We need a geared AC servo motor with a holding brake, 200 W on a 200 V three-phase supply, nominal reduction 1/12. It's for a large builder of handling machines, who puts one on each rotary axis and takes about 6,000 a year. They sit down with us on price every year, so this is a mid-priced product: it has to be cheap to repeat, but a failed axis stops their line. At the output shaft they want 7 N m continuous, 20.8 N m for acceleration and 370 r/min top speed, with less than one degree of backlash. With the power off it must hold 15 N m. It must also still know its position after a shutdown, even if somebody turned the shaft; their amplifier has a backup battery for that.

Their machine is fixed, so these sizes are too: 90 mm square flange, four M8 on a 100 mm circle, 82 h7 pilot 10 mm long, and a plain 25 h6 shaft with 35 mm usable, its tip 74 mm ahead of the mounting face. Between pilot and shaft there's a clear 80 mm bore. Behind the face we get 210 mm, and nothing may stand outside the flange's square with the plugs off. Keep it under 5 kg. The shaft sees 710 N across its middle, or 720 N along it, and the bearings should last 20,000 hours at rated speed under the 710 N.

It works in a factory hall with some splashing: IP44 at the gear end, IP65 for the motor with its plugs on. Their cables plug in separately for power, brake and feedback, all from one side. The plugs' M2 screws sit 20.5 x 11.5 mm apart for power, 12.4 x 14 on a diagonal for the 24 V brake, and 12.8 apart for feedback. They want to be able to swap the motor without opening the gears.

## Design

**1. What the shaft asks of the motor**

A 200 W motor at 3,000 r/min gives 0.64 N m. Through 12.14:1 at an assumed 90% efficiency that is 0.64 x 12.14 x 0.9 = 7.0 N m. The peak of 20.8 N m needs 1.9 N m from the motor, and 370 r/min needs 4,500. I size the gears for the peak before losses: 1.9 x 12.14 = 23 N m.

**2. Two planetary stages in one ring**

A single planetary stage would be shorter. In the same ring, of 61.6 mm pitch diameter, a 12:1 sun would be only 5.6 mm across, less than the 12 mm motor shaft, and three planets of 29.6 mm outside diameter would stand on centres 29.1 mm apart. They collide.

So there are two equal stages of 31 / 23 / 77 teeth, module 0.8. The ratio is (108/31)² = 12.14, exactly 11664/961, which the controller must be given. Both stages share one ring gear and one planet design.

- Each last-stage pin carries 23,000 / (3 x 21.6) = 355 N at the peak, half of it at each mesh. Tooth root stress is about 177 / (10 x 0.8 x 0.33) = 67 MPa with even sharing. Suns and planets are case-hardened 16MnCr5 for wear.
- Each mesh has 0.16 mm of play. That moves the last carrier 0.16 / 21.6 rad, or 25.5 arcmin, and the first stage adds 25.5 / 3.48 = 7.3.
- The ring slides into the gear case, a dowel between the stages stops it turning, and retaining compound takes up its play.

**3. An iron reducer on an aluminium motor**

An aluminium gear case would save mass. Warmed by 50 K, it would open the 67 mm ring seat by about 67 x 12e-6 x 50 = 0.04 mm and strain the bond. Cast iron grows with the steel ring, and the 5 kg limit allows it. The motor's bracket, frame and brake housing are aluminium A380, for heat and weight.

**4. Carrying 710 N in a short nose**

Two 6006 bearings sit 21 mm apart between centres. The load acts 32 mm ahead of the front one, which therefore takes 710 x 53 / 21 = 1,790 N. With a catalogue rating of 13.2 kN, life is (13,200 / 1,790)³ = 400 million turns, or 27,000 hours at 247 r/min.

The front bearing locates the shaft, between a case shoulder and two circlips; the rear one floats. The second sun stands 0.9 mm off the first, so output thrust doesn't reach the rotor. Bending in the 25 mm shaft is only 710 x 17.5 / 1,534 = 8 MPa, and the circlip's groove sees as much. Even a notch factor of 4 makes that 32 MPa, where 42CrMo4 endures over 300; the customer's interface sets the shaft's size.

**5. Torque from a 60 mm square motor**

The rotor is 29 mm across and its core 22 mm long, with ten poles. Rated torque asks an air-gap shear of 0.64 / (1.57 x 0.029² x 0.022) = 22 kPa, which is high for a motor without a fan. The slots must therefore be full of copper.

A one-piece core would have to be wound through 1.8 mm slot mouths. I split it into twelve teeth, wound singly and then welded into a ring. The 108 turns, 0.41 mm over the enamel, fill 108 x 0.132 / 20 = 71% of the coil's section. At 1.3 A the wire carries 1.3 / 0.108 = 12 A/mm², so epoxy leads the heat to the frame, which is shrunk on the core.

**6. Holding on the fast side**

A brake on the output would need the full 15 N m. On the motor shaft 15 / 12.14 = 1.24 N m is enough, and the brake fits the motor's square. Six springs press with 6 x 4.5 x 5.5 = 149 N on a disc with two faces. At a friction of 0.28 and a mean radius of 17.4 mm this holds 2 x 0.28 x 149 x 0.0174 = 1.45 N m. A 24 V coil releases it over 0.15 mm. Three spacers set that gap.

**7. Knowing the position**

A glass code disc on the motor shaft gives the absolute angle. A ring magnet and two battery-fed Hall latches on the encoder board sense turns while the power is off. They sit a quarter turn apart, because one alone couldn't tell which way somebody turned the shaft. A chip on the same battery must keep the count; the model leaves it out. The brake housing's rear wall carries the rear bearing and keeps brake dust from the disc. The hub's screw and its spring washer are non-magnetic stainless steel; plain steel ones would lead the brake's stray field from the shaft to the counters.

**8. Keeping grease in and splashes out**

Lip seals run on the output shaft and on the first sun's hub. The inner one sees 0.028 x 3.14 x 75 = 6.6 m/s and is FKM. The sun's bore is blind, so grease can't follow its keyway. An O-ring seals the adapter, a gasket the encoder cover and an O-ring the brake socket; all three are squeezed by 20%. Liquid gasket seals the frame's ends.

**9. Three cables from one side**

The power socket is offset to one side of the centreline, the brake and encoder sockets to the other. Those two are also turned by 12 and 10 degrees, so the cables pass each other. The earth contact mates first, and its lead ends under its own screw in the frame's bare rear face. Brake leads and encoder harness have loops, so the socket and the cover can be lifted off.

**Making 6,000 a year**

- Gear case and adapter: sand-cast round one core, then turned from both ends. The bearing, seal and ring seats are turned.
- Output shaft: forged, because its 54 mm carrier flange would waste bar; then turned and ground.
- Bracket, frame, housing: die-cast with draft, machined at seats and joints.
- Planets and suns: hobbed and case-hardened. The ring is broached right through.
- Laminations: 528 a motor, over three million a year, so one die stamps them from self-bonding strip.
- Brake: yoke turned, armature and plate stamped and ground, hub sintered.
- Sockets, cover, insulators and caps: injection moulded.
- Bought: bearings, seals, circlips, magnets, wire, code disc, contacts and most screws.

**Putting it together**

1. Wind the teeth, weld the ring, shrink the frame on, pot the coils and solder the connection board.
2. Build and balance the rotor. Press it into the front bracket's bearing, then key and press on the first sun.
3. Slide the stator over the rotor. Try the brake as a unit, then add brake, hub, rear bearing and housing. Four long screws close the body.
4. Fit the brake socket and the encoder, centre the code disc by its track, bond it, and close the cover.
5. Fill the gear case from the rear: front bearing, circlip, ring, output stage. Fit the output circlip and seal from the front, then the first stage, grease and adapter.
6. Turn the sun into mesh and tighten four M5.

For service, those four screws release the motor with its sun; case and adapter stay bolted, but the seal's opening must be covered until the new motor is on. Each spare motor must be packed with a 28 mm plug, not in the model yet, which is pushed into the seal as soon as the old motor is off. The brake leaves with the old one, and a loaded arm can then fall on whoever takes the motor off. Safe removal is missed so far: where and how to pin or prop the arm against the axis's full 15 N m must be worked out with the machine's builder before release, and the model has nothing for it. A pinned arm also keeps the gears from turning, so the new motor's brake needs its 24 V while the sun finds its mesh. The encoder is reached by taking the cover off.

**Check against the brief**

| Target | Verdict |
|---|---|
| 200 W, 200 V, 1/12 | Ratio met, 12.14; 200 W continuous to be tested for heating |
| 7 N m, 20.8 N m peak | 7.0 and 20.8 calculated, no margin; to be tested. If losses pass 10%, the motor's core must be longer; 23.5 mm is free behind the motor |
| 370 r/min | 4,500 / 12.14 = 371 calculated, no margin; to be tested. A motor that falls short needs fewer turns on its coils |
| Backlash under 1° | 33 arcmin from the teeth; bearing play to be tested |
| Hold 15 N m | 1.45 x 12.14 = 17.6 calculated; friction to be tested |
| Position after shutdown | To be tested; needs the amplifier's battery, and a counter chip that the model leaves out |
| Flange, pilot, shaft, 80 mm bore, plugs | Met: flange 90 mm, 9 mm holes on 100, pilot 82 h7 x 10, shaft 25 h6 x 35 with its tip at 74; nose 72 mm; plug screws 20.5 x 11.5, 12.4 x 14 and 12.8 apart |
| 210 mm behind the face | Met: 186.5 with the label |
| Inside the 90 mm square | Met: highest cap 44.5 mm above the axis |
| Under 5 kg | Met: 4.3 kg |
| 710 N, 20,000 h | Met: 27,000 h at rated speed, about 18,000 h at constant top speed |
| 720 N along the shaft | Met, taken by the front bearing: it counts as about 1.5 x 720 = 1,080 N, below the 1,790 above, and presses the shaft's circlip groove with 720 / 64 = 11 MPa; not at full life together with 710 N |
| IP44 / IP65 | To be tested |
| Motor swap without opening the gears | Partly met: case and adapter stay bolted, but the seal's opening is bare until its plug is in; holding a loaded arm meanwhile is missed |
| Price | Not costed; parts and labour at 6,000 a year must be priced before release |

Weak spots still open: the high current density, which calls for a longer core if the motor runs too hot; an encoder that can't see gear backlash, and a brake that holds through the same backlash, which the brief allows up to one degree; and the brake's stray field at the turn counters, which is still to be measured, and needs a steel screen if it trips them.

design.py (build123d, millimetres) builds the pieces and their assembly, and ends with product, the parts list, where each made piece names the folder of its shop programs. Its other words: bodies: what moves as one, the first standing still; joins: how the copies of a body hold; joints: a tree, each at 0 in the pose drawn; stops: copies that meet at the end of a range; couples: gears, screws, belts and cables; springs: their two ends; cables: drawn only; order: each copy with the way it comes from, and how far; show: about six seconds of the product at work; stands: false if it is held, hung or bolted down; mounted: what a wall, door or bench holds; yearly: how many are made in a year; spec: the ratings, loads, sizes and flows of such a product; drives: what moves each axis; tools: tool points with their payload. Part 1 of 3:

FILE: design.py
import functools
import math

from build123d import *

#
# Geared AC servo motor, 200 W, 200 V class, with holding brake; two planetary stages, 961/11664.
# The axis runs along x from the mounting face (x = 0) to the encoder. Pieces on that axis are built along
# their own z, with their own y pointing at the sockets; sockets and caps are built upright.

# ---- Gear case
FLANGE, FLANGE_T, FLANGE_CORNER_D = 90, 8, 114
MOUNT_PCD, MOUNT_HOLE = 100, 9  # for four M8
PILOT_D, PILOT_L = 82, 10  # h7
NOSE_D, NOSE_L, NOSE_EDGE = 72, 38, 2
DRUM_D, DRUM_L, DRUM_ROOT = 83, 38, 1.5
DRUM_PCD, DRUM_SCREWS, DRUM_THREAD_L = 75, 6, 11
AXIS_Z = FLANGE / 2
LEAD_IN, EDGE = 0.5, 0.3  # chamfers of seats, and of other edges

# ---- Seats of the ball bearings, on the diameter
INNER_PRESS = 0.01  # k5, under every inner ring
OUTER_PRESS = 0.02  # N7, for the motor's front bearing, which has C3 clearance
OUTER_SLIDE = 0.015  # G6, round every other outer ring

# ---- Output shaft and what carries it
OUTPUT_D, OUTPUT_L, OUTPUT_REACH = 25, 35, 74  # h6
OUTPUT_BEARING = (30, 55, 13)  # 6006
OUTPUT_BEARING_XS = (-31, -10)  # the front one locates the shaft, and the rear one floats
OUTPUT_SEAL = (30, 47, 5)
OUTPUT_COLLAR_D, OUTPUT_ROOT = 35, 1
CASE_CLIP = dict(groove=58, slot=2.15, t=2, lug=6.8, back=5, hole=2.5, gap=11)  # DIN 472 55 x 2
OUTPUT_CLIP = dict(groove=28.6, slot=1.6, t=1.5, lug=5, back=3.5, hole=2, gap=4.2)  # DIN 471 30 x 1.5
CENTRE_HOLE_D, CENTRE_HOLE_L = 5, 2.5
BEARING_SHOULDER_X = OUTPUT_BEARING_XS[0]
CASE_CLIP_X, OUTPUT_COLLAR_X = (x + OUTPUT_BEARING[2] for x in OUTPUT_BEARING_XS)
SPACER_L = OUTPUT_BEARING_XS[1] - CASE_CLIP_X

# ---- Gears: both stages 31 / 23 / 77 in one ring
MODULE, PRESSURE_ANGLE, BACKLASH = 0.8, 20, 0.08
SUN_TEETH, PLANET_TEETH, RING_TEETH = 31, 23, 77
PLANETS, PLANET_W = 3, 10
ORBIT = MODULE * (SUN_TEETH + PLANET_TEETH) / 2
STAGE_RATIO = 1 + RING_TEETH / SUN_TEETH
SUN_D, PLANET_D = MODULE * (SUN_TEETH + 2), MODULE * (PLANET_TEETH + 2)
RING_D, RING_L, RING_BORE, RING_PLAY = 67, 30.8, 60.2, 0.06  # H7/f7: it slides in, and its end centres the adapter
RING_PIN_D, RING_PIN_L, RING_PIN_Z, RING_SLOT_L = 4, 10, 15, 5  # between the stages, where no planet runs
RING_ROOT_D = MODULE * (RING_TEETH + 2.5)
NEEDLE_BEARING = (8, 12, 8)  # HK0808
THRUST_WASHER = (8, 14, 0.5)
PLANET_PLAY = 0.1
PIN_SEAT_D, PIN_HEAD_D, PIN_HEAD_T, PRESS = 7, 11, 1, 0.03
PIN_RACE_L = PLANET_W + 2 * (THRUST_WASHER[2] + PLANET_PLAY)
CARRIER_D, CARRIER_T, CARRIER_BORE = 54, 5.5, 18
CARRIER_BEARING = (10, 22, 6)  # 6900
STAGE_2_X, STAGE_1_X = 10, 28.5  # the carriers' faces
STAGE_2_TURN, STAGE_1_TURN = 90, 30
PLANET_ROOM_D, PLANET_ROOM_L = 64, 1  # a recess in the case's shoulder, where the last stage's planets and washers pass
SUN_1_W, SUN_W, SUN_NECK_D, SUN_NECK_R, SUN_COLLAR_D, SUN_CONE_L = 10.5, 11, 22, 1.5, 13, 2.5
SUN_1_GAP, SUN_2_GAP = 1.3, 0.3  # to the carrier ahead; the first takes up the output's end play, and the tolerances of motor, adapter and case
THRUST_PIP_D, THRUST_PIP_L = 6, 0.4  # on the second sun; it meets the first sun if the carrier floats back
SUN_HUB_D, SUN_HUB_L, SUN_RELIEF_D, SUN_RELIEF_L, SUN_PRESS = 28, 17.5, 17, 5.5, 0.02
KNURL_PRESS = 0.08

# ---- Adapter
ADAPTER_L, ADAPTER_FLANGE_T = 33.5, 5.5
WAIST_D, WAIST_ROOT = 57, 3
ADAPTER_PAD_T, ADAPTER_PAD_D = 8, 66
INPUT_SEAL, INPUT_SEAL_Z = (28, 40, 7), 19
ADAPTER_BORE, ADAPTER_ROOM_D, ADAPTER_ROOM_L, ADAPTER_RECESS_L = 34, 56, 4, 5.5
CASE_O_RING, O_RING_SQUEEZE, O_RING_ROOM = (68, 1), 0.8, 1.3
SLIP = 0.02

# ---- Motor: 60 mm flange, four holes on a 70 mm circle, 50 h7 pilot
MOTOR, MOTOR_PCD, MOTOR_HOLE, MOTOR_PILOT_D, MOTOR_PILOT_L = 60, 70, 5.8, 50, 3
CHANNEL, CHANNEL_R, BODY_EDGE = 19.5, 5, 0.8  # the corner channels' walls, from the middle
POCKET_ACROSS, POCKET_DEEP, POCKET_R = 12.3, 22.5, 4  # screw pockets beside the channels
SCREW_OUT, SCREW_ACROSS = 27, 16.5  # body and cover screws
DRAFT, CORE_DRAFT, DIE_STOCK, DIE_R = 0.5, 2, 0.5, 0.7
BRACKET_T, BRACKET_CORNER, SPIGOT_L = 8, 4, 2
BRACKET_BOSS_D, BRACKET_LIP_D, BRACKET_LIP_T = 38, 26, 2
BRACKET_WEB, BRACKET_RIM, BRACKET_RIB = (1.5, 4.5), 2.5, 3
FRONT_BEARING, FRONT_BEARING_Z = (15, 32, 9), -2.5  # 6002
BRACKET_CLIP = dict(groove=33.7, slot=1.3, t=1.2, lug=5.4, back=3.2, hole=2.5, gap=6.6)  # DIN 472 32 x 1.2
ROTOR_CLIP = dict(groove=14.3, slot=1.1, t=1, lug=3.6, back=2.2, hole=1.7, gap=3.3)  # DIN 471 15 x 1
FRAME_L, FRAME_BORE, BODY_SWELL = 37, 54, 0.15  # the castings are a little over the square at their parting
FRAME_BEVEL, FRAME_BEVEL_L = 1.2, 34
PAD_L, PAD_END, PAD_H, PAD_EDGE = 18, 8.5, 33, 0.4
PLUG_HOLES, PLUG_HOLE_Z, PLUG_THREAD_L, PLUG_SINK = (20.5, 11.5), 28.25, 3, 2.6  # M2, for the power plug
HOUSING_L, HOUSING_POCKET_L, HOUSING_SPIGOT_L = 45, 8, 1.5
BODY_HOLE, BODY_SCREW_L, BODY_THREAD_L = 3.3, 80, 12  # M3, through housing and frame into the bracket
EARTH_AT, EARTH_THREAD_L = (-15.7, 26.2), 6.5  # M3, in the frame's bare rear face
EARTH_POCKET, EARTH_POCKET_L, LEAD_NOTCH = (6, 12), 3.5, (18, 10)  # the housing's room for that screw, and for the power leads

# ---- Stator
CORE_D, CORE_BORE, CORE_L, CORE_Z, SHEET = 56, 30, 22, 8, 0.5
CORE_SHRINK = 0.09  # the frame goes on at 180 C; half of this is left when the motor is hot
TEETH, TOOTH_W, TOOTH_FROM, TOOTH_TO, SLOT_MOUTH = 12, 3.8, 16, 25, 1.8
TONGUE_AT, TONGUE_R, TONGUE_PLAY, WELD_GROOVE = 26.8, 0.4, 0.01, 0.3  # where the teeth meet
BOND = 0.05  # room for adhesive, on the diameter
INSULATOR_WALL, INSULATOR_FLANGE, INSULATOR_H = 0.65, 0.7, 4.8
FLANGE_LIP, FLANGE_GAP = 0.1, 0.2  # how far the flanges lap over the stack's ends; the gap to the next tooth's
COIL_GAP, COIL_LEAD_D, COIL_LEAD_AT = 0.6, 0.6, (2.8, 20)  # the gap is between neighbouring coils
POTTING_COVER, LEAD_WAY_D = 0.5, 52  # resin before the front flanges; the floor of the leads' way through it
RING_BOARD_D, RING_BOARD_BORE, RING_BOARD_T = 50, 30, 0.8
PHASE_PAD_R, PHASE_PAD_TURNS, PHASE_WIRE = 23.7, (54, 68, 82), 1

# ---- Rotor
SHAFT_END_D, SHAFT_END_L, SHAFT_REACH = 12, 18, 23.5
SHAFT_LEAD_L = 5  # the sun slides this far, and has found its key before the press begins
SHAFT_COLLAR_D, CORE_SEAT_D, SHAFT_BODY_D, HUB_SEAT_D, ENCODER_SEAT_D = 19, 17, 14, 12, 6
POLES, MAGNET_T, MAGNET_EDGE, MAGNET_ARC, MAGNET_SKEW = 10, 3, 1.2, 34, 3
ROTOR_CORE_D, SLEEVE_D, SLEEVE_T = 22.6, 29, 0.15
BALANCE_D, BALANCE_T = SLEEVE_D - 2 * SLEEVE_T - BOND, 2
REAR_BEARING, WAVE_WASHER = (10, 26, 8), (21.4, 25.6, 0.3, 1.4)  # 6000; bore, outside, sheet, working height
KEY_W, KEY_L, KEY_Z, KEY_DEPTH, KEY_HUB_DEPTH = 4, 10, 7, 2.5, 1.8  # DIN 6885

# ---- Brake
BRAKE_D, BRAKE_ROOM_D, BRAKE_ROOM_DRAFT, BRAKE_SEAT_Z, BRAKE_PCD = 52, 52.6, 0.7, 33, 45.5
HOUSING_WALL, HOUSING_STEP_D, HOUSING_BOSS_D, HOUSING_HOLE, HOUSING_RIB = 3, 50, 32, 20, 7
YOKE_L, YOKE_BORE, YOKE_GROOVE, YOKE_GROOVE_L = 14, 15, (25, 39.5), 10.5
BRAKE_GAP, ARMATURE_T, LINING_T, PLATE_T = 0.15, 3.5, 3, 3
LINING_D, LINING_BORE, LINING_RELIEF, LINING_BOSS_D, LINING_BOSS_L = 39.5, 30, 0.3, 26, 2
BRAKE_SPACER_D, SLIDE_PLAY = 5, 0.2
SPRINGS, SPRING_D, SPRING_WIRE, SPRING_COILS, SPRING_FREE, SPRING_L, SPRING_POCKET = 6, 4.2, 0.65, 9, 15.5, 10, 4.5
HUB_SQUARE, HUB_CORNER, HUB_L, HUB_SEAT_L, HUB_FLAT = 17, 4, 5.5, 6, 5.2  # the hub ends short of the rear bearing's seal
HUB_LAND = 0.2  # its chamfers end in a flat, so that the punches have no feather edge
BRAKE_SCREW_TURN, PLATE_SCREW_TURN, BASE_SCREW_TURN, POST_TURN = 45, 15, 75, 30
PLATE_SINK_D, PLATE_SINK_L = 6, 3.8  # in the housing's back, for the screws that hold the brake by its plate
BRAKE_LEAD_TURNS, BRAKE_LEAD_HOLE, BRAKE_WIRE = (66, 78), 2, 0.8

# ---- Encoder
BASE_D, BASE_T, BASE_H, BASE_WALL, BASE_HOLE, BASE_SPIGOT_L, BASE_PCD = 48, 2, 10, 1.5, 16.5, 1.5, 38
POST_D, POST_PCD, POST_HOLE, POST_HOLE_L = 5, 41, 1.8, 7
DISC_D, DISC_T, TRACK_R = 34, 1, 14
DISC_GAP, DISC_SHIM = 0.25, (6, 12, 0.5)  # from disc to grating; the shim under the hub is chosen to set it
DISC_ROOM = 0.3  # round the spigot, for centring the disc by its track
DISC_HUB_D, DISC_SPIGOT_D, DISC_HUB_L, TURN_MAGNET_T = 15, 10, 7, 2
LAMP, SENSOR, GRATING_T = (6, 5, 3), (6, 8, 2), 0.2
TURN_SENSOR, TURN_SENSOR_R = (2.9, 2.4, 1.1), 8  # on the board's back, by the turn magnet's rim
DISC_Z = BASE_H - SENSOR[2] - GRATING_T - DISC_GAP - DISC_T
LAMP_PAD_R, SIGNAL_WIRE = 20.5, 0.6
BOARD_T, BOARD_BORE, BOARD_HOLE = 1.6, 8, 2.4
HEADER, HEADER_AT, HEADER_PITCH, HEADER_WAYS = (8, 3, 4.3), (6, 16), 1, 6
LOOP_R, LOOP_GAP, LOOP_Z = 2.5, 2, 3  # the harness's loop: its innermost bend, its gap to the cover's back, the height of its bend

# ---- Encoder cover
COVER_L, COVER_WALL, SEAM_INSET = 24.1, 2, 0.2
GASKET_T, GASKET_BORE, FOOT_H, FOOT_PLAY = 1, 48.2, 0.8, 0.3  # four feet stand on the housing, and limit the gasket's squeeze to 20%
EAR_T, TAB_Z, TAB_T, COVER_EDGE = 3.7, 4.7, 3, 0.5
COVER_PAD, COVER_PAD_H, COVER_PAD_T, COVER_PAD_R = (-3, 22.5), 32, 3.5, 2.5
GATE_MARK_D, GATE_MARK_L, GATE_D = 2.6, 0.4, 1.4  # the sprue breaks off in a dimple

# ---- Sockets and caps: x and y of the middle, turn, sizes along and across the motor
POWER_AT, POWER_BODY, POWER_Z, POWER_H = (109, -5.5), (9, 15.5), 30, 9.7
POWER_PITCH, POWER_ROWS = 3, 2.8  # contacts in zigzag, with 2.6 of floor between their collars
POWER_WINDOW, POWER_WINDOW_L, SKIRT_L, SKIRT_WALL = (7.6, 13.5), 5, 1.8, 0.8
BRAKE_AT, BRAKE_TURN, BRAKE_BASE, BRAKE_LEDGE, BRAKE_BODY, BRAKE_Z = (128.2, 9.4), -12, (17.4, 19.4), 0.2, (9, 10.5), 32
BRAKE_BASE_T, BRAKE_EAR_T, BRAKE_H, BRAKE_SCREW_AT, BRAKE_WINDOW, BRAKE_O_RING = 3.5, 1.5, 9.4, (6.2, 7), 9, (10, 1)
BRAKE_SKIRT_L, BRAKE_INSERT_L, INSERT_D = 5.5, 3, 3  # M2 brass inserts take the plugs' screws
ENCODER_AT, ENCODER_TURN, ENCODER_BODY, ENCODER_H = (175.8, 9.3), -10, (13.5, 19), 7
ENCODER_STEPS, ENCODER_STEP_T, ENCODER_WINDOW, ENCODER_PITCH = ((17.5, 23), (15.5, 21)), 0.7, (11, 16), (3, 2)
ENCODER_BOSS_Y, ENCODER_BOSS_Z, ENCODER_INSERT_L = 6.4, 6, 4
SOCKET_WALL, SOCKET_R, SOCKET_FLOOR, SOCKET_DRAFT = 1.2, 2.2, 2, 1
POWER_PIN, EARTH_PIN, SIGNAL_PIN = (1, 6.5), (1, 7.5), (0.8, 7)  # diameter and length; earth mates first
CONTACT_TAIL, CONTACT_COLLAR = 3, 0.5
CAP_WALL, CAP_GRIP, CAP_EDGE, DRIP_BLEND, SHROUD_EDGE = 1.1, 0.2, 2.4, 2, 0.5
POWER_CAP, BRAKE_CAP, ENCODER_CAP = (6.6, 7.6, 2.2), (6.4, 7, 2), (6, 7, 1.3)  # height; width and height of the drip

# ---- Labels, left blank
LABEL_T, LABEL_R = 0.1, 0.8
SIDE_LABEL, SIDE_LABEL_AT = (27.5, 24.5), (97.5, 0.8)
REAR_LABEL, REAR_LABEL_AT = (20.5, 17.5), (2, 14)

# ---- Stations along the axis
MOTOR_X = DRUM_L + ADAPTER_L
FRAME_X = MOTOR_X + BRACKET_T
CORE_X = FRAME_X + CORE_Z
HOUSING_X = FRAME_X + FRAME_L
BASE_X = HOUSING_X + HOUSING_L
COVER_X = BASE_X + FOOT_H
SHAFT_X = MOTOR_X - SHAFT_REACH
OUTPUT_FLANGE_X = STAGE_2_X - CARRIER_T
PLANET_ROOM_X = STAGE_2_X - PLANET_ROOM_L
SUN_1_X = STAGE_1_X + SUN_1_GAP
SUN_1_L = SHAFT_X + SHAFT_END_L - SUN_1_X
SUN_2_X = STAGE_2_X - LEAD_IN - CARRIER_BEARING[2]
FRONT_BEARING_X = MOTOR_X + FRONT_BEARING_Z
RING_BOARD_X = CORE_X + CORE_L + INSULATOR_H
PLATE_X = HOUSING_X + BRAKE_SEAT_Z - PLATE_T
ARMATURE_X = PLATE_X - LINING_T - ARMATURE_T
YOKE_X = ARMATURE_X - BRAKE_GAP - YOKE_L
REAR_BEARING_X = HOUSING_X + BRAKE_SEAT_Z + LEAD_IN
HUB_X = REAR_BEARING_X - HUB_SEAT_L
DISC_HUB_X = BASE_X + DISC_Z - DISC_HUB_L
DISC_SHIM_X = DISC_HUB_X - DISC_SHIM[2]
BOARD_X = BASE_X + BASE_H

ROUND = "round"
UP = (Align.CENTER, Align.CENTER, Align.MIN)
DOWN = (Align.CENTER, Align.CENTER, Align.MAX)


def polar(radius, angle):
    return radius * math.cos(math.radians(angle)), radius * math.sin(math.radians(angle))


def circle_of(diameter, count, start=0):
    return [polar(diameter / 2, start + 360 * k / count) for k in range(count)]


def pinwheel(x, y):
    return [(x, y), (-y, x), (-x, -y), (y, -x)]


def shrunk(size, by):
    return size[0] - 2 * by, size[1] - 2 * by


def lean(height, angle=DRAFT):
    return height * math.tan(math.radians(angle))


BODY_SCREWS, COVER_SCREWS = pinwheel(SCREW_ACROSS, SCREW_OUT), pinwheel(-SCREW_ACROSS, SCREW_OUT)
MOTOR_SCREWS = circle_of(MOTOR_PCD, 4, 45)
BRAKE_SCREWS, PLATE_SCREWS = circle_of(BRAKE_PCD, 3, BRAKE_SCREW_TURN), circle_of(BRAKE_PCD, 3, PLATE_SCREW_TURN)
BASE_SCREWS, POSTS = circle_of(BASE_PCD, 3, BASE_SCREW_TURN), circle_of(POST_PCD, 3, POST_TURN)
BRAKE_LEADS = [polar(sum(YOKE_GROOVE) / 4, a) for a in BRAKE_LEAD_TURNS]


def half_section(points):
    """Of a turned piece. A point is (diameter, z), (diameter, z, chamfer) or (diameter, z, radius, ROUND)."""
    with BuildSketch(Plane.XZ) as section:
        Polygon(*[(p[0] / 2, p[1]) for p in points], align=None)
        for d, z, *edge in points:
            if edge:
                corner = section.vertices().sort_by_distance((d / 2, z, 0))[0]
                (fillet if ROUND in edge else chamfer)(corner, edge[0])
    return section.sketch


def turned(outside, inside=None):
    """Outside and inside both run toward +z; without an inside the piece is solid."""
    inside = inside or [(0, outside[0][1]), (0, outside[-1][1])]
    with BuildPart() as part:
        revolve(half_section(outside + inside[::-1]), Axis.Z)
    return part.part


def drafted(outline, height, angle=DRAFT, nose=0.0):
    """The outline, extruded along z by height (up or down) with walls that lean in by angle; nose rounds the far end."""
    solids = []
    for face in outline.faces():
        way = Vector(0, 0, math.copysign(1, height))
        with BuildPart() as prism:
            extrude(face, abs(height), dir=way)
            draft(prism.faces().filter_by(lambda f: abs(f.normal_at().Z) < 0.5), Plane(face.center(), z_dir=way), angle)
            if nose:
                fillet(prism.faces().sort_by(Axis((0, 0, 0), way))[-1].edges(), nose)
        solids.append(prism.part.solid())
    return Part(solids)


def drafted_block(size, radius, z, height, angle=SOCKET_DRAFT):
    """Of that size at z, and narrowing over height."""
    with BuildSketch(Plane.XY.offset(z)) as outline:
        RectangleRounded(*size, radius)
    return drafted(outline.sketch, height, angle)


def plain_ring(bore, outside, length):
    with BuildPart() as ring:
        with BuildSketch():
            Circle(outside / 2)
            Circle(bore / 2, mode=Mode.SUBTRACT)
        extrude(amount=length)
    return ring.part


def drilled(d, depth, thread=None, thread_l=None):
    """The room of a blind hole from z = 0 down, with the drill's point, and its thread at the major diameter."""
    mouth = [(thread, -thread_l), (thread, 0)] if thread else []
    return turned([(0, -depth - 0.3 * d), (d, -depth), (d, -thread_l if thread else 0), *mouth], [(0, 0)])


def toothed(teeth, inner, outer, thinning):
    """Involute teeth between two diameters, the first one on +x."""
    pitch = MODULE * teeth / 2
    base = pitch * math.cos(math.radians(PRESSURE_ANGLE))

    def roll(r):
        angle = math.acos(base / r)
        return math.tan(angle) - angle

    def half(r):
        return math.degrees(math.pi / 2 / teeth - thinning / 2 / pitch + roll(pitch) - roll(max(r, base)))

    root, tip, step = inner / 2, outer / 2, 360 / teeth
    flank = [max(root, base), (2 * max(root, base) + tip) / 3, tip]
    edges = []
    for a in (k * step for k in range(teeth)):
        for side in (-1, 1):
            edges.append(Edge.make_three_point_arc(*[polar(r, a + side * half(r)) for r in flank]))
            if root < base:
                edges.append(Edge.make_line(polar(root, a + side * half(base)), polar(base, a + side * half(base))))
        edges.append(Edge.make_three_point_arc(*[polar(tip, a + side * half(tip)) for side in (-1, 0, 1)]))
        edges.append(Edge.make_three_point_arc(*[polar(root, a + b) for b in (half(root), step / 2, step - half(root))]))
    face = Face(Wire(edges))
    return face if face.normal_at().Z > 0 else -face


def tooth_gaps(teeth):
    """What the hob takes from a blank."""
    with BuildSketch() as gaps:
        Circle(MODULE * (teeth + 4) / 2)
        add(toothed(teeth, MODULE * (teeth - 2.5), MODULE * (teeth + 2.2), BACKLASH), mode=Mode.SUBTRACT)
    return gaps.sketch


# ======================================================================== Reducer

CASE_OUTSIDE = [
    (NOSE_D, -NOSE_L, NOSE_EDGE, ROUND), (NOSE_D, -PILOT_L, 1, ROUND), (PILOT_D, -PILOT_L, LEAD_IN), (PILOT_D, 0),
    (FLANGE_CORNER_D, 0), (FLANGE_CORNER_D, FLANGE_T), (DRUM_D, FLANGE_T, DRUM_ROOT, ROUND), (DRUM_D, DRUM_L, EDGE)]
OUTPUT_SEAT_D, O_RING_SEAT_D = OUTPUT_BEARING[1] + OUTER_SLIDE, CASE_O_RING[0] + 2 * CASE_O_RING[1]
CASE_INSIDE = [
    (OUTPUT_SEAL[1], -NOSE_L, LEAD_IN), (OUTPUT_SEAL[1], BEARING_SHOULDER_X), (OUTPUT_SEAT_D, BEARING_SHOULDER_X),
    (OUTPUT_SEAT_D, PLANET_ROOM_X, LEAD_IN), (PLANET_ROOM_D, PLANET_ROOM_X), (PLANET_ROOM_D, STAGE_2_X),
    (RING_D, STAGE_2_X), (RING_D, DRUM_L - O_RING_SQUEEZE, EDGE), (O_RING_SEAT_D, DRUM_L - O_RING_SQUEEZE), (O_RING_SEAT_D, DRUM_L)]


def make_gear_case():
    with BuildPart() as case:
        add(turned(CASE_OUTSIDE, CASE_INSIDE))
        Box(FLANGE, FLANGE, 2 * max(NOSE_L, DRUM_L), mode=Mode.INTERSECT)
        with Locations((0, 0, CASE_CLIP_X)):
            Cylinder(CASE_CLIP["groove"] / 2, CASE_CLIP["slot"], align=UP, mode=Mode.SUBTRACT)
        with PolarLocations(MOUNT_PCD / 2, 4, 45):
            Hole(MOUNT_HOLE / 2)
        with Locations((0, 0, DRUM_L)), PolarLocations(DRUM_PCD / 2, DRUM_SCREWS):
            add(drilled(3.3, DRUM_THREAD_L + 3, 4, DRUM_THREAD_L), mode=Mode.SUBTRACT)
        with Locations(Plane.XZ.offset(DRUM_D / 2) * Pos(0, STAGE_2_X + RING_PIN_Z)):  # for the ring's pin
            Cylinder(RING_PIN_D / 2, DRUM_D / 2, align=DOWN, mode=Mode.SUBTRACT)
    return case.part


PAD_Z = ADAPTER_L - ADAPTER_PAD_T
RING_RECESS_L = STAGE_2_X + RING_L - DRUM_L + 0.2
ADAPTER_OUTSIDE = [(DRUM_D, 0, EDGE), (DRUM_D, ADAPTER_FLANGE_T, LEAD_IN), (WAIST_D, ADAPTER_FLANGE_T, WAIST_ROOT, ROUND), (WAIST_D, ADAPTER_L)]
ADAPTER_INSIDE = [
    (RING_D, 0, EDGE), (RING_D, RING_RECESS_L), (ADAPTER_ROOM_D, RING_RECESS_L), (ADAPTER_ROOM_D, ADAPTER_ROOM_L), (INPUT_SEAL[1], ADAPTER_ROOM_L, 1),
    (INPUT_SEAL[1], INPUT_SEAL_Z), (ADAPTER_BORE, INPUT_SEAL_Z), (ADAPTER_BORE, ADAPTER_L - ADAPTER_RECESS_L),
    (MOTOR_PILOT_D, ADAPTER_L - ADAPTER_RECESS_L), (MOTOR_PILOT_D, ADAPTER_L, LEAD_IN)]


def adapter_pad():
    """A disc with two flats, and a bar down each side that ends in the screws' lugs."""
    lug = MOTOR_SCREWS[0][0]
    with BuildSketch() as pad:
        Circle(ADAPTER_PAD_D / 2)
        Rectangle(2 * lug, MOTOR, mode=Mode.INTERSECT)
        with Locations((-lug, 0), (lug, 0)):
            SlotOverall(MOTOR, MOTOR - 2 * lug, rotation=90)
        fillet([v for v in pad.vertices() if CHANNEL - 2 < abs(v.X) < CHANNEL + 2 and abs(v.Y) > lug + 1], 2)
    return pad.sketch


def make_adapter():
    with BuildPart() as adapter:
        add(turned(ADAPTER_OUTSIDE))
        extrude(Pos(0, 0, PAD_Z) * adapter_pad(), ADAPTER_PAD_T)
        add(turned([(2 * DRUM_D, 0), (2 * DRUM_D, ADAPTER_L)], ADAPTER_INSIDE), mode=Mode.INTERSECT)
        with PolarLocations(DRUM_PCD / 2, DRUM_SCREWS):
            Cylinder(4.5 / 2, ADAPTER_FLANGE_T, align=UP, mode=Mode.SUBTRACT)
        with Locations((0, 0, PAD_Z)), Locations(*MOTOR_SCREWS):
            Cylinder(5 / 2, ADAPTER_PAD_T, align=UP, mode=Mode.SUBTRACT)  # M5
    return adapter.part


# The output shaft's z = 0 is the mounting face.
JOURNAL_D, CARRIER_SEAT_D = OUTPUT_BEARING[0] + INNER_PRESS, CARRIER_BEARING[1] + OUTER_SLIDE
OUTPUT_OUTSIDE = [
    (OUTPUT_D, -OUTPUT_REACH, 1), (OUTPUT_D, OUTPUT_L - OUTPUT_REACH, OUTPUT_ROOT, ROUND), (JOURNAL_D, OUTPUT_L - OUTPUT_REACH, 1),
    (JOURNAL_D, OUTPUT_COLLAR_X, OUTPUT_ROOT, ROUND), (OUTPUT_COLLAR_D, OUTPUT_COLLAR_X), (OUTPUT_COLLAR_D, OUTPUT_FLANGE_X, OUTPUT_ROOT, ROUND),
    (CARRIER_D, OUTPUT_FLANGE_X, EDGE), (CARRIER_D, STAGE_2_X, EDGE)]
OUTPUT_INSIDE = [
    (CENTRE_HOLE_D, -OUTPUT_REACH), (0, CENTRE_HOLE_L - OUTPUT_REACH), (0, SUN_2_X - 1), (CARRIER_BORE, SUN_2_X - 1), (CARRIER_BORE, SUN_2_X),
    (CARRIER_SEAT_D, SUN_2_X), (CARRIER_SEAT_D, STAGE_2_X, LEAD_IN)]


def clip_groove(clip, shaft_d):
    return plain_ring(clip["groove"], shaft_d + 1, clip["slot"])


def make_output_shaft():
    with BuildPart() as shaft:
        add(turned(OUTPUT_OUTSIDE, OUTPUT_INSIDE))
        with Locations((0, 0, BEARING_SHOULDER_X - OUTPUT_CLIP["slot"])):
            add(clip_groove(OUTPUT_CLIP, OUTPUT_BEARING[0]), mode=Mode.SUBTRACT)
        with PolarLocations(ORBIT, PLANETS, STAGE_2_TURN):
            Cylinder(PIN_SEAT_D / 2, STAGE_2_X, align=UP, mode=Mode.SUBTRACT)
    return shaft.part


def sleeve_profiles(bore, outside, length, inner_edge=EDGE, outer_edge=EDGE):
    return [(outside, 0, outer_edge), (outside, length, outer_edge)], [(bore, 0, inner_edge), (bore, length, inner_edge)]


INNER_SPACER_PROFILES = sleeve_profiles(OUTPUT_BEARING[0] + SLIDE_PLAY, OUTPUT_COLLAR_D, SPACER_L)
RING_PROFILES = [(RING_D - RING_PLAY, 0, LEAD_IN), (RING_D - RING_PLAY, RING_L, EDGE)], [(RING_BORE, 0, EDGE), (RING_BORE, RING_L, EDGE)]
PLANET_PROFILES = sleeve_profiles(NEEDLE_BEARING[1] - PRESS, PLANET_D, PLANET_W)  # N7
CARRIER_PROFILES = sleeve_profiles(CARRIER_BORE, CARRIER_D, CARRIER_T, inner_edge=LEAD_IN)
ROTOR_CORE_PROFILES = sleeve_profiles(CORE_SEAT_D, ROTOR_CORE_D, CORE_L, inner_edge=LEAD_IN)


def make_inner_spacer():
    return turned(*INNER_SPACER_PROFILES)


def ring_gaps():
    """The broach's section."""
    return toothed(RING_TEETH, RING_BORE - 0.2, RING_ROOT_D, -BACKLASH)


def make_ring_gear():
    """It is turned in the case until the pin finds its slot; then the retaining compound round it sets."""
    with BuildPart() as ring:
        add(turned(*RING_PROFILES))
        extrude(ring_gaps(), RING_L, mode=Mode.SUBTRACT)
        with BuildSketch(Plane.XZ):
            with Locations((0, RING_PIN_Z)):
                SlotOverall(RING_SLOT_L, RING_PIN_D + SLIP, rotation=90)
        extrude(amount=RING_D / 2, mode=Mode.SUBTRACT)
    return ring.part


def make_planet():
    with BuildPart() as planet:
        add(turned(*PLANET_PROFILES))
        extrude(tooth_gaps(PLANET_TEETH), PLANET_W, mode=Mode.SUBTRACT)
    return planet.part


# The pin's z = 0 is the shoulder that stops on the carrier.
PIN_OUTSIDE = [
    (PIN_SEAT_D + PRESS, -CARRIER_T, LEAD_IN), (PIN_SEAT_D + PRESS, 0), (NEEDLE_BEARING[0], 0), (NEEDLE_BEARING[0], PIN_RACE_L),
    (PIN_HEAD_D, PIN_RACE_L), (PIN_HEAD_D, PIN_RACE_L + PIN_HEAD_T, EDGE)]


def make_planet_pin():
    return turned(PIN_OUTSIDE)


def make_carrier():
    with BuildPart() as carrier:
        add(turned(*CARRIER_PROFILES))
        with PolarLocations(ORBIT, PLANETS, STAGE_1_TURN):
            Hole(PIN_SEAT_D / 2)
    return carrier.part


SUN_2_TEETH_Z = STAGE_2_X + SUN_2_GAP - SUN_2_X
SUN_2_L = STAGE_1_X - SUN_2_X
SUN_2_SEAT_D = CARRIER_BEARING[0] + INNER_PRESS
SUN_2_OUTSIDE = [
    (SUN_2_SEAT_D, 0, LEAD_IN), (SUN_2_SEAT_D, CARRIER_BEARING[2]), (SUN_COLLAR_D, CARRIER_BEARING[2]), (SUN_COLLAR_D, SUN_2_TEETH_Z, LEAD_IN, ROUND),
    (SUN_D, SUN_2_TEETH_Z, LEAD_IN), (SUN_D, SUN_2_TEETH_Z + SUN_W, LEAD_IN), (SUN_NECK_D, SUN_2_TEETH_Z + SUN_W, LEAD_IN, ROUND), (SUN_NECK_D, SUN_2_L - CARRIER_T),
    (CARRIER_BORE + KNURL_PRESS, SUN_2_L - CARRIER_T, LEAD_IN, ROUND), (CARRIER_BORE + KNURL_PRESS, SUN_2_L, LEAD_IN),  # knurled into the carrier
    (THRUST_PIP_D + 2 * THRUST_PIP_L, SUN_2_L), (THRUST_PIP_D, SUN_2_L + THRUST_PIP_L)]


def make_second_sun():
    with BuildPart() as sun:
        add(turned(SUN_2_OUTSIDE))
        extrude(Pos(0, 0, SUN_2_TEETH_Z) * tooth_gaps(SUN_TEETH), SUN_W, mode=Mode.SUBTRACT)
    return sun.part


SUN_1_OUTSIDE = [
    (SUN_D, 0, LEAD_IN), (SUN_D, SUN_1_W, LEAD_IN), (SUN_NECK_D, SUN_1_W, SUN_NECK_R, ROUND), (SUN_NECK_D, SUN_1_L - SUN_HUB_L, SUN_NECK_R, ROUND),
    (SUN_D, SUN_1_L - SUN_HUB_L), (SUN_HUB_D, SUN_1_L - SUN_HUB_L + SUN_CONE_L), (SUN_HUB_D, SUN_1_L, LEAD_IN)]  # the cone leads into the seal
SUN_1_FLOOR = SUN_1_L - SHAFT_END_L - SUN_RELIEF_L
SUN_1_INSIDE = [
    (0, 0), (0, SUN_1_FLOOR), (SUN_RELIEF_D, SUN_1_FLOOR), (SUN_RELIEF_D, SUN_1_FLOOR + SUN_RELIEF_L), (SHAFT_END_D, SUN_1_FLOOR + SUN_RELIEF_L),
    (SHAFT_END_D, SUN_1_L, LEAD_IN)]


def make_first_sun():
    """Its bore is blind, so that no grease passes along the keyway, which runs out into a relief."""
    with BuildPart() as sun:
        add(turned(SUN_1_OUTSIDE, SUN_1_INSIDE))
        extrude(tooth_gaps(SUN_TEETH), SUN_1_W, mode=Mode.SUBTRACT)
        with BuildSketch(Plane.XY.offset(SUN_1_L)):
            Rectangle(SHAFT_END_D / 2 + KEY_HUB_DEPTH, KEY_W, align=(Align.MIN, Align.CENTER))
        extrude(amount=-SHAFT_END_L, mode=Mode.SUBTRACT)
    return sun.part


# ======================================================================== Motor housings


def corner_cuts(corners, radius):
    """Rounded notches that open outward from each (x, y)."""
    with BuildSketch() as cuts:
        for x, y in corners:
            with Locations((x + math.copysign(MOTOR / 6, x), y + math.copysign(MOTOR / 6, y))):
                RectangleRounded(MOTOR / 3, MOTOR / 3, radius)
    return cuts.sketch


def body_outline(swell=0.0, edge=BODY_EDGE):
    """The motor's square with a channel down each corner."""
    with BuildSketch() as outline:
        Rectangle(MOTOR + 2 * swell, MOTOR + 2 * swell)
        add(corner_cuts(pinwheel(CHANNEL + swell, CHANNEL + swell), CHANNEL_R - swell), mode=Mode.SUBTRACT)
        if edge:
            fillet([v for v in outline.vertices() if max(abs(v.X), abs(v.Y)) > MOTOR / 2 + swell - 0.01], edge)
    return outline.sketch


def screw_pocket(corner, z, length):
    """A drafted pocket beside a channel: its floor is at z, and it opens by length along the axis."""
    return drafted(Pos(0, 0, z + length) * corner_cuts([corner], POCKET_R), -length, DRAFT)


BODY_POCKETS, COVER_POCKETS = pinwheel(POCKET_ACROSS, POCKET_DEEP), pinwheel(-POCKET_ACROSS, POCKET_DEEP)


def cone(d, z0, z1, draft=CORE_DRAFT, nose=0.0):
    """d at z0, narrowing toward z1, where nose rounds it."""
    tip = (d - 2 * lean(abs(z1 - z0), draft), z1, *([nose, ROUND] if nose else []))
    return turned(sorted([(d, z0), tip], key=lambda p: p[1]))


BRACKET_NOSE_Z, BRACKET_BOSS_L = FRONT_BEARING_Z - BRACKET_LIP_T, BRACKET_T + SPIGOT_L
BRACKET_FRONT_CUT = [  # as turned, from the lip outward
    (BRACKET_LIP_D, BRACKET_NOSE_Z), (BRACKET_BOSS_D + 2, BRACKET_NOSE_Z), (BRACKET_BOSS_D + 2, -MOTOR_PILOT_L),
    (MOTOR_PILOT_D - SLIP, -MOTOR_PILOT_L, LEAD_IN), (MOTOR_PILOT_D - SLIP, 0), (MOTOR * 1.5, 0)]
BRACKET_REAR_CUT = [
    (MOTOR * 1.5, BRACKET_T), (FRAME_BORE - SLIP, BRACKET_T), (FRAME_BORE - SLIP, BRACKET_BOSS_L, LEAD_IN),
    (FRONT_BEARING[1] - OUTER_PRESS, BRACKET_BOSS_L, LEAD_IN), (FRONT_BEARING[1] - OUTER_PRESS, FRONT_BEARING_Z), (BRACKET_LIP_D, FRONT_BEARING_Z)]


@functools.cache
def bracket_casting():
    front, rear = BRACKET_WEB
    with BuildPart() as casting:
        add(drafted_block((MOTOR + BODY_SWELL, MOTOR + BODY_SWELL), BRACKET_CORNER, BRACKET_T + DIE_STOCK, -BRACKET_T - 2 * DIE_STOCK))
        add(cone(MOTOR_PILOT_D + 3 * DIE_STOCK, 0, -MOTOR_PILOT_L - DIE_STOCK))
        add(cone(FRAME_BORE + 3 * DIE_STOCK, BRACKET_T, BRACKET_BOSS_L + DIE_STOCK))
        add(cone(BRACKET_BOSS_D - 1, -MOTOR_PILOT_L, BRACKET_NOSE_Z - DIE_STOCK, 3))
        with BuildSketch(Plane.XY.offset(BRACKET_BOSS_L + DIE_STOCK), mode=Mode.PRIVATE) as recess:  # round the bearing's boss
            Circle(FRAME_BORE / 2 - BRACKET_RIM)
            Circle(BRACKET_BOSS_D / 2, mode=Mode.SUBTRACT)
        add(drafted(recess.sketch, rear - BRACKET_BOSS_L - DIE_STOCK, 4, DIE_R), mode=Mode.SUBTRACT)
        with BuildSketch(Plane.XY.offset(-MOTOR_PILOT_L - DIE_STOCK), mode=Mode.PRIVATE) as pockets:  # cored out between four ribs
            Circle(MOTOR_PILOT_D / 2 - BRACKET_RIM)
            Circle(BRACKET_BOSS_D / 2, mode=Mode.SUBTRACT)
            Rectangle(MOTOR, BRACKET_RIB, rotation=45, mode=Mode.SUBTRACT)
            Rectangle(BRACKET_RIB, MOTOR, rotation=45, mode=Mode.SUBTRACT)
            fillet(pockets.vertices(), 1.2)
        add(drafted(pockets.sketch, front + MOTOR_PILOT_L + DIE_STOCK, 4, DIE_R), mode=Mode.SUBTRACT)
        add(cone(FRONT_BEARING[1] - 1.4 * DIE_STOCK, BRACKET_BOSS_L + DIE_STOCK, FRONT_BEARING_Z + DIE_STOCK, nose=DIE_R), mode=Mode.SUBTRACT)
        add(cone(BRACKET_LIP_D - 2 * DIE_STOCK, 0, BRACKET_NOSE_Z - DIE_STOCK), mode=Mode.SUBTRACT)
    return casting.part


def make_front_bracket():
    with BuildPart() as bracket:
        add(bracket_casting())
        revolve(half_section(BRACKET_FRONT_CUT + BRACKET_REAR_CUT), Axis.Z, mode=Mode.INTERSECT)
        with Locations((0, 0, FRONT_BEARING_Z + FRONT_BEARING[2])):
            Cylinder(BRACKET_CLIP["groove"] / 2, BRACKET_CLIP["slot"], align=UP, mode=Mode.SUBTRACT)
        with Locations(*MOTOR_SCREWS):
            Hole(MOTOR_HOLE / 2)
        with Locations(*BODY_SCREWS):
            Hole(3 / 2)  # M3
    return bracket.part


def from_above(x, y, height, station, turn=0):
    """In a housing that starts at station: a place on its top, with z pointing up and x along the motor."""
    return Plane((y, height, x - station), x_dir=(0, 0, 1), z_dir=(0, 1, 0)).location * Rot(0, 0, turn)


@functools.cache
def frame_casting():
    """Shrunk on the wound core, and then filled with resin round the coils."""
    parting, swell = FRAME_L + DIE_STOCK, BODY_SWELL
    with BuildPart() as casting:
        add(drafted(Pos(0, 0, parting) * body_outline(swell), -FRAME_L - 2 * DIE_STOCK))
        with BuildSketch(Plane.XY.offset(parting), mode=Mode.PRIVATE) as pad:  # the power socket's pad
            with Locations((-CHANNEL - swell, PAD_H + swell / 2)):
                Rectangle(CHANNEL + swell + PAD_END, PAD_H - SCREW_OUT, align=(Align.MIN, Align.MAX))
            fillet(pad.vertices().group_by(Axis.Y)[-1], 2 * PAD_EDGE)
        add(drafted(pad.sketch, -PAD_L - DIE_STOCK, nose=PAD_EDGE))
        corner = MOTOR / 2 + swell - lean(FRAME_L), CHANNEL + swell - lean(FRAME_L)
        with BuildSketch(Plane.XY.offset(-DIE_STOCK), mode=Mode.PRIVATE) as bevels:  # along the side faces; they stop short of the seam
            with GridLocations(2 * corner[0], 2 * corner[1], 2, 2):
                Rectangle(FRAME_BEVEL * 2, FRAME_BEVEL * 2, rotation=45)
        add(drafted(bevels.sketch, FRAME_BEVEL_L + DIE_STOCK), mode=Mode.SUBTRACT)
        add(cone(CORE_D - 1.2 * DIE_STOCK, parting, CORE_Z + DIE_STOCK, 1), mode=Mode.SUBTRACT)
        add(cone(FRAME_BORE - 2 * DIE_STOCK, CORE_Z + 1, -DIE_STOCK, 1), mode=Mode.SUBTRACT)
    return casting.part


FRAME_INSIDE = [(FRAME_BORE, 0, EDGE), (FRAME_BORE, CORE_Z), (CORE_D, CORE_Z), (CORE_D, FRAME_L, EDGE)]
POWER_PINS = [((k % 2 - 0.5) * POWER_ROWS, (k - 1.5) * POWER_PITCH) for k in range(4)]  # earth and the three phases
PLUG_SCREWS = [(FRAME_X + PLUG_HOLE_Z + a * PLUG_HOLES[1] / 2, POWER_AT[1] + b * PLUG_HOLES[0] / 2) for a, b in pinwheel(1, 1)]


def make_stator_frame():
    with BuildPart() as frame:
        add(frame_casting())
        add(turned([(2 * MOTOR, 0), (2 * MOTOR, FRAME_L)], FRAME_INSIDE), mode=Mode.INTERSECT)
        with Locations(*BODY_SCREWS):
            Hole(BODY_HOLE / 2)
        with BuildSketch(Plane(from_above(*POWER_AT, POWER_Z, FRAME_X))):
            RectangleRounded(*POWER_BODY, SOCKET_R)
        extrude(amount=PAD_H, mode=Mode.SUBTRACT)
        with BuildSketch(Plane(from_above(*POWER_AT, POWER_Z, FRAME_X))):
            RectangleRounded(*POWER_WINDOW, SOCKET_R)
        extrude(amount=-POWER_WINDOW_L, mode=Mode.SUBTRACT)
        with Locations((*EARTH_AT, FRAME_L)):
            add(drilled(2.5, EARTH_THREAD_L + 1, 3, EARTH_THREAD_L), mode=Mode.SUBTRACT)
        with Locations(*[from_above(x, y, PAD_H + 0.1, FRAME_X) for x, y in PLUG_SCREWS]):
            add(drilled(1.6, PLUG_THREAD_L + 0.8, 2, PLUG_THREAD_L), mode=Mode.SUBTRACT)
            Cone(0, PLUG_SINK / 2, PLUG_SINK / 2, align=DOWN, mode=Mode.SUBTRACT)
    return frame.part


BRAKE_PAD = from_above(*BRAKE_AT, BRAKE_Z, HOUSING_X, BRAKE_TURN)
BRAKE_SOCKET_SCREWS = [BRAKE_SCREW_AT, (-BRAKE_SCREW_AT[0], -BRAKE_SCREW_AT[1])]
WASHER_SEAT_Z = REAR_BEARING_X - HOUSING_X + REAR_BEARING[2] + WAVE_WASHER[3]


def brake_pad():
    """Under the brake socket; it stops short of the channel's edge."""
    with BuildPart() as pad:
        add(BRAKE_PAD * drafted_block(shrunk(BRAKE_BASE, -0.1), SOCKET_R, -3, 3 + DIE_STOCK, CORE_DRAFT))
        split(bisect_by=Plane((CHANNEL - BODY_EDGE - 0.2, MOTOR / 2, 0), z_dir=(1, lean(1, CORE_DRAFT), 0)), keep=Keep.BOTTOM)
    return pad.part


@functools.cache
def housing_casting():
    seat, floor = BRAKE_SEAT_Z - DIE_STOCK, HOUSING_L - HOUSING_WALL
    with BuildPart() as casting:
        add(drafted(Pos(0, 0, -DIE_STOCK) * body_outline(BODY_SWELL), HOUSING_L + 2 * DIE_STOCK))
        add(cone(CORE_D + 3 * DIE_STOCK, 0, -HOUSING_SPIGOT_L - DIE_STOCK))
        add(brake_pad())
        for corner in BODY_POCKETS:
            add(screw_pocket(corner, HOUSING_L - HOUSING_POCKET_L, HOUSING_POCKET_L + DIE_STOCK), mode=Mode.SUBTRACT)
        mouth = BRAKE_ROOM_D + 2 * lean(seat + HOUSING_SPIGOT_L + DIE_STOCK, BRAKE_ROOM_DRAFT)
        add(cone(mouth, -HOUSING_SPIGOT_L - DIE_STOCK, seat, BRAKE_ROOM_DRAFT), mode=Mode.SUBTRACT)
        with BuildSketch(Plane.XY.offset(seat), mode=Mode.PRIVATE) as cells:  # between the bearing's boss and six ribs, which take the screws
            Circle(HOUSING_STEP_D / 2)
            Circle(HOUSING_BOSS_D / 2, mode=Mode.SUBTRACT)
            with PolarLocations(BASE_PCD / 2, 6, PLATE_SCREW_TURN):
                Rectangle(HOUSING_STEP_D / 3, HOUSING_RIB, mode=Mode.SUBTRACT)
            fillet(cells.vertices(), 2)
        add(drafted(cells.sketch, floor - seat, 3, DIE_R), mode=Mode.SUBTRACT)
        add(cone(REAR_BEARING[1] - 1.4 * DIE_STOCK, seat, WASHER_SEAT_Z - DIE_STOCK, nose=DIE_R), mode=Mode.SUBTRACT)
        add(cone(HOUSING_HOLE - 2 * DIE_STOCK, WASHER_SEAT_Z - 1, HOUSING_L + DIE_STOCK), mode=Mode.SUBTRACT)
    return casting.part


HOUSING_OUTSIDE = [(CORE_D - SLIP, -HOUSING_SPIGOT_L, EDGE), (CORE_D - SLIP, 0), (2 * MOTOR, 0), (2 * MOTOR, HOUSING_L)]
REAR_SEAT_D = REAR_BEARING[1] + OUTER_SLIDE  # the rear bearing floats on its wave washer
HOUSING_INSIDE = [
    (BRAKE_ROOM_D - 0.2, -HOUSING_SPIGOT_L), (BRAKE_ROOM_D - 0.2, BRAKE_SEAT_Z), (REAR_SEAT_D, BRAKE_SEAT_Z, LEAD_IN), (REAR_SEAT_D, WASHER_SEAT_Z),
    (HOUSING_HOLE, WASHER_SEAT_Z), (HOUSING_HOLE, HOUSING_L, EDGE)]

HOUSING_NOTCHES = [  # middle, size and floor
    ((EARTH_AT[0], EARTH_AT[1] + (EARTH_POCKET[0] - EARTH_POCKET[1]) / 2), EARTH_POCKET, EARTH_POCKET_L), ((POWER_AT[1], LEAD_WAY_D / 2), LEAD_NOTCH, 0)]
NOTCH_R = 2.8
COVER_THREAD_L, BASE_THREAD_L, SOCKET_THREAD_L = 8, 7, 3.7
SOCKET_HOLE_L = 4.4  # blind: it stops short of the brake's room


def make_brake_housing():
    with BuildPart() as housing:
        add(housing_casting())
        add(turned(HOUSING_OUTSIDE, HOUSING_INSIDE), mode=Mode.INTERSECT)
        with Locations(*BODY_SCREWS, *PLATE_SCREWS):
            Hole(BODY_HOLE / 2)
        with Locations((0, 0, HOUSING_L)):
            with Locations(*COVER_SCREWS):
                add(drilled(2.5, COVER_THREAD_L + 1.5, 3, COVER_THREAD_L), mode=Mode.SUBTRACT)
            with Locations(*BASE_SCREWS):
                add(drilled(2.05, BASE_THREAD_L + 1.5, 2.5, BASE_THREAD_L), mode=Mode.SUBTRACT)
            with Locations(*PLATE_SCREWS):
                Cylinder(PLATE_SINK_D / 2, PLATE_SINK_L, align=DOWN, mode=Mode.SUBTRACT)
        for middle, size, floor in HOUSING_NOTCHES:
            with BuildSketch(Plane.XY.offset(floor)):
                with Locations(middle):
                    RectangleRounded(*size, NOTCH_R)
            extrude(amount=-floor - HOUSING_SPIGOT_L, mode=Mode.SUBTRACT)
        with Locations(BRAKE_PAD):
            Box(2 * BRAKE_BASE[0], 2 * BRAKE_BASE[1], 1, align=UP, mode=Mode.SUBTRACT)
            Cylinder(BRAKE_WINDOW / 2, BRAKE_Z / 3, align=DOWN, mode=Mode.SUBTRACT)
            with Locations(*BRAKE_SOCKET_SCREWS):
                add(drilled(1.6, SOCKET_HOLE_L, 2, SOCKET_THREAD_L), mode=Mode.SUBTRACT)
    return housing.part


COVER_SWELL = BODY_SWELL - lean(HOUSING_L) + 0.1


def cover_outline():
    """The motor's outline with the encoder socket's pad, which overhangs one channel."""
    with BuildSketch() as outline:
        add(body_outline(COVER_SWELL))
        with Locations((COVER_PAD[0], COVER_PAD_H + 0.1)):
            Rectangle(COVER_PAD[1] - COVER_PAD[0], COVER_PAD_T, align=(Align.MIN, Align.MAX))
        fillet(outline.vertices().sort_by_distance((CHANNEL, COVER_PAD_H - COVER_PAD_T, 0))[0], COVER_PAD_R)
    return outline.sketch


def cover_room():
    """One wall in from the motor's outline and the pockets, so that the wall bears on the gasket all round"""
    with BuildSketch() as room:
        add(body_outline(COVER_SWELL - COVER_WALL, 0))
        for x, y in COVER_POCKETS + BODY_POCKETS:
            add(corner_cuts([(x - math.copysign(COVER_WALL, x), y - math.copysign(COVER_WALL, y))], POCKET_R + COVER_WALL), mode=Mode.SUBTRACT)
    return room.sketch


def cover_blank():
    return drafted(cover_outline(), COVER_L)


ENCODER_PAD = from_above(*ENCODER_AT, COVER_PAD_H, COVER_X, ENCODER_TURN)


def encoder_window(above=1):
    """It goes on down through the wall of the corner under the pad, to let the harness by."""
    grown = lean(above - 1, SOCKET_DRAFT)
    return ENCODER_PAD * drafted_block(shrunk(ENCODER_WINDOW, -BOND - grown), SOCKET_R + grown, above, POCKET_DEEP - COVER_WALL - COVER_PAD_H - above - 1)


def corner_core():
    """Thins that corner from the seating face"""
    low, high = BODY_POCKETS[0], (CHANNEL - COVER_WALL, COVER_PAD_H - COVER_WALL)
    return Pos((low[0] + high[0]) / 2, (low[1] + high[1]) / 2 + 0.5) * drafted_block((high[0] - low[0], high[1] - low[1] - 1), SOCKET_R, 0, TAB_Z)


def cover_feet():
    """Under the ears, so that the screws clamp through solid resin."""
    with BuildSketch() as feet:
        add(corner_cuts(pinwheel(-POCKET_ACROSS - FOOT_PLAY, POCKET_DEEP + FOOT_PLAY), POCKET_R - FOOT_PLAY))
        add(body_outline(COVER_SWELL - SEAM_INSET), mode=Mode.INTERSECT)
    return drafted(feet.sketch, -FOOT_H, SOCKET_DRAFT)


def make_encoder_cover():
    with BuildPart() as cover:
        add(cover_blank())
        for corner in COVER_POCKETS:
            add(screw_pocket(corner, EAR_T, COVER_L - EAR_T), mode=Mode.SUBTRACT)
        for corner in BODY_POCKETS[1:]:  # a tab across each of these guards the body screw
            add(screw_pocket(corner, TAB_Z + TAB_T, COVER_L - TAB_Z - TAB_T), mode=Mode.SUBTRACT)
            add(screw_pocket(corner, TAB_Z, -TAB_Z), mode=Mode.SUBTRACT)
        pad_corner = (COVER_PAD[0], (COVER_PAD_H + MOTOR / 2) / 2, COVER_L)
        fillet(cover.edges().sort_by_distance(pad_corner)[0], COVER_PAD_R)
        pocket_edges = [e for e in cover.edges() if e.length > COVER_L / 2 and e.bounding_box().size.Z > COVER_L / 2]
        fillet([e for e in pocket_edges if abs(min(abs(e.center().X), abs(e.center().Y)) - POCKET_ACROSS) < 0.5
                and max(abs(e.center().X), abs(e.center().Y)) > MOTOR / 2 - 1], BODY_EDGE)
        fillet(cover.faces().sort_by(Axis.Z)[-1].edges(), COVER_EDGE)
        add(drafted(cover_room(), COVER_L - COVER_WALL), mode=Mode.SUBTRACT)
        add(encoder_window(), mode=Mode.SUBTRACT)
        add(corner_core(), mode=Mode.SUBTRACT)
        add(cover_feet())
        with Locations((0, 0, EAR_T)), Locations(*COVER_SCREWS):
            Cylinder(BODY_HOLE / 2, EAR_T + FOOT_H, align=DOWN, mode=Mode.SUBTRACT)
        add(cone(GATE_MARK_D, COVER_L, COVER_L - GATE_MARK_L, 20), mode=Mode.SUBTRACT)
        with Locations((0, 0, COVER_L)):
            Cylinder(GATE_D / 2, GATE_MARK_L, align=DOWN)
    return cover.part


def gasket_outline():
    with BuildSketch() as outline:
        add(body_outline(COVER_SWELL - SEAM_INSET))
        add(corner_cuts(BODY_POCKETS + COVER_POCKETS, POCKET_R), mode=Mode.SUBTRACT)
        Circle(GASKET_BORE / 2, mode=Mode.SUBTRACT)
    return outline.sketch


def make_cover_gasket():
    with BuildPart() as gasket:
        extrude(gasket_outline(), GASKET_T)
    return gasket.part


# ======================================================================== Stator and rotor

HALF_PITCH = 180 / TEETH
SLOT_SLOPE = math.tan(math.radians(HALF_PITCH))


def stator_slot():
    """The slot between the tooth on +y and the next one, clockwise; it ends in the bore."""
    across = SLOT_MOUTH / 2 / math.cos(math.radians(HALF_PITCH))
    inside = CORE_BORE / 2 - 2
    side = [(inside * SLOT_SLOPE - across, inside), (TOOTH_FROM * SLOT_SLOPE - across, TOOTH_FROM), (TOOTH_W / 2, TOOTH_FROM), (TOOTH_W / 2, TOOTH_TO)]
    other = [polar(math.hypot(x, y), 180 - 2 * HALF_PITCH - math.degrees(math.atan2(y, x))) for x, y in side]
    return side + [(TOOTH_TO * SLOT_SLOPE, TOOTH_TO)] + other[::-1]


def core_outline():
    with BuildSketch() as outline:
        Circle((CORE_D + CORE_SHRINK) / 2)
        Circle(CORE_BORE / 2, mode=Mode.SUBTRACT)
        with PolarLocations(0, TEETH):
            Polygon(*stator_slot()[::-1], align=None, mode=Mode.SUBTRACT)
    return outline.sketch


def tooth_share(gap=0.0):
    """The twelfth of the ring round +y, standing that far from its neighbours."""
    apex = gap / 2 / math.sin(math.radians(HALF_PITCH))
    with BuildSketch() as share:
        Polygon((0, apex), (CORE_D * SLOT_SLOPE, apex + CORE_D), (-CORE_D * SLOT_SLOPE, apex + CORE_D), align=None)
    return share.sketch


def tooth_outline():
    """One tooth with its twelfth of the yoke. Each stack is wound by itself; then the twelve are set tongue in groove, and laser-welded outside."""
    with BuildSketch() as tooth:
        add(core_outline())
        add(tooth_share(), mode=Mode.INTERSECT)
        chamfer(tooth.vertices().sort_by_distance((0, 0, 0))[-2:], WELD_GROOVE)
        with Locations(polar(TONGUE_AT, 90 - HALF_PITCH)):
            Circle(TONGUE_R - TONGUE_PLAY)
        with Locations(polar(TONGUE_AT, 90 + HALF_PITCH)):
            Circle(TONGUE_R, mode=Mode.SUBTRACT)
    return tooth.sketch


def make_lamination():
    with BuildPart() as lamination:
        extrude(tooth_outline(), SHEET)
    return lamination.part


COIL_FROM, COIL_TO = TOOTH_FROM + INSULATOR_FLANGE, TOOTH_TO - INSULATOR_FLANGE
COIL_BORE, BOBBIN_L = (TOOTH_W + 2 * INSULATOR_WALL, CORE_L + 2 * INSULATOR_WALL), CORE_L + 2 * INSULATOR_H


def bobbin_flanges(angle=0.0):
    """Their faces lean by angle, away from the tooth's middle plane."""
    thick, reach = INSULATOR_FLANGE + FLANGE_LIP, (TOOTH_TO + FLANGE_LIP) * SLOT_SLOPE
    with BuildSketch() as section:
        with Locations((0, COIL_FROM - thick / 2), (0, COIL_TO + thick / 2)):
            Rectangle(BOBBIN_L, thick)
    with BuildPart() as flanges:
        add(drafted(section.sketch, reach, angle) if angle else extrude(section.sketch, reach, mode=Mode.PRIVATE), rotation=(0, 90, 0))
        mirror(about=Plane.YZ)
        extrude(tooth_share(FLANGE_GAP), BOBBIN_L, both=True, mode=Mode.INTERSECT)
    return flanges.part
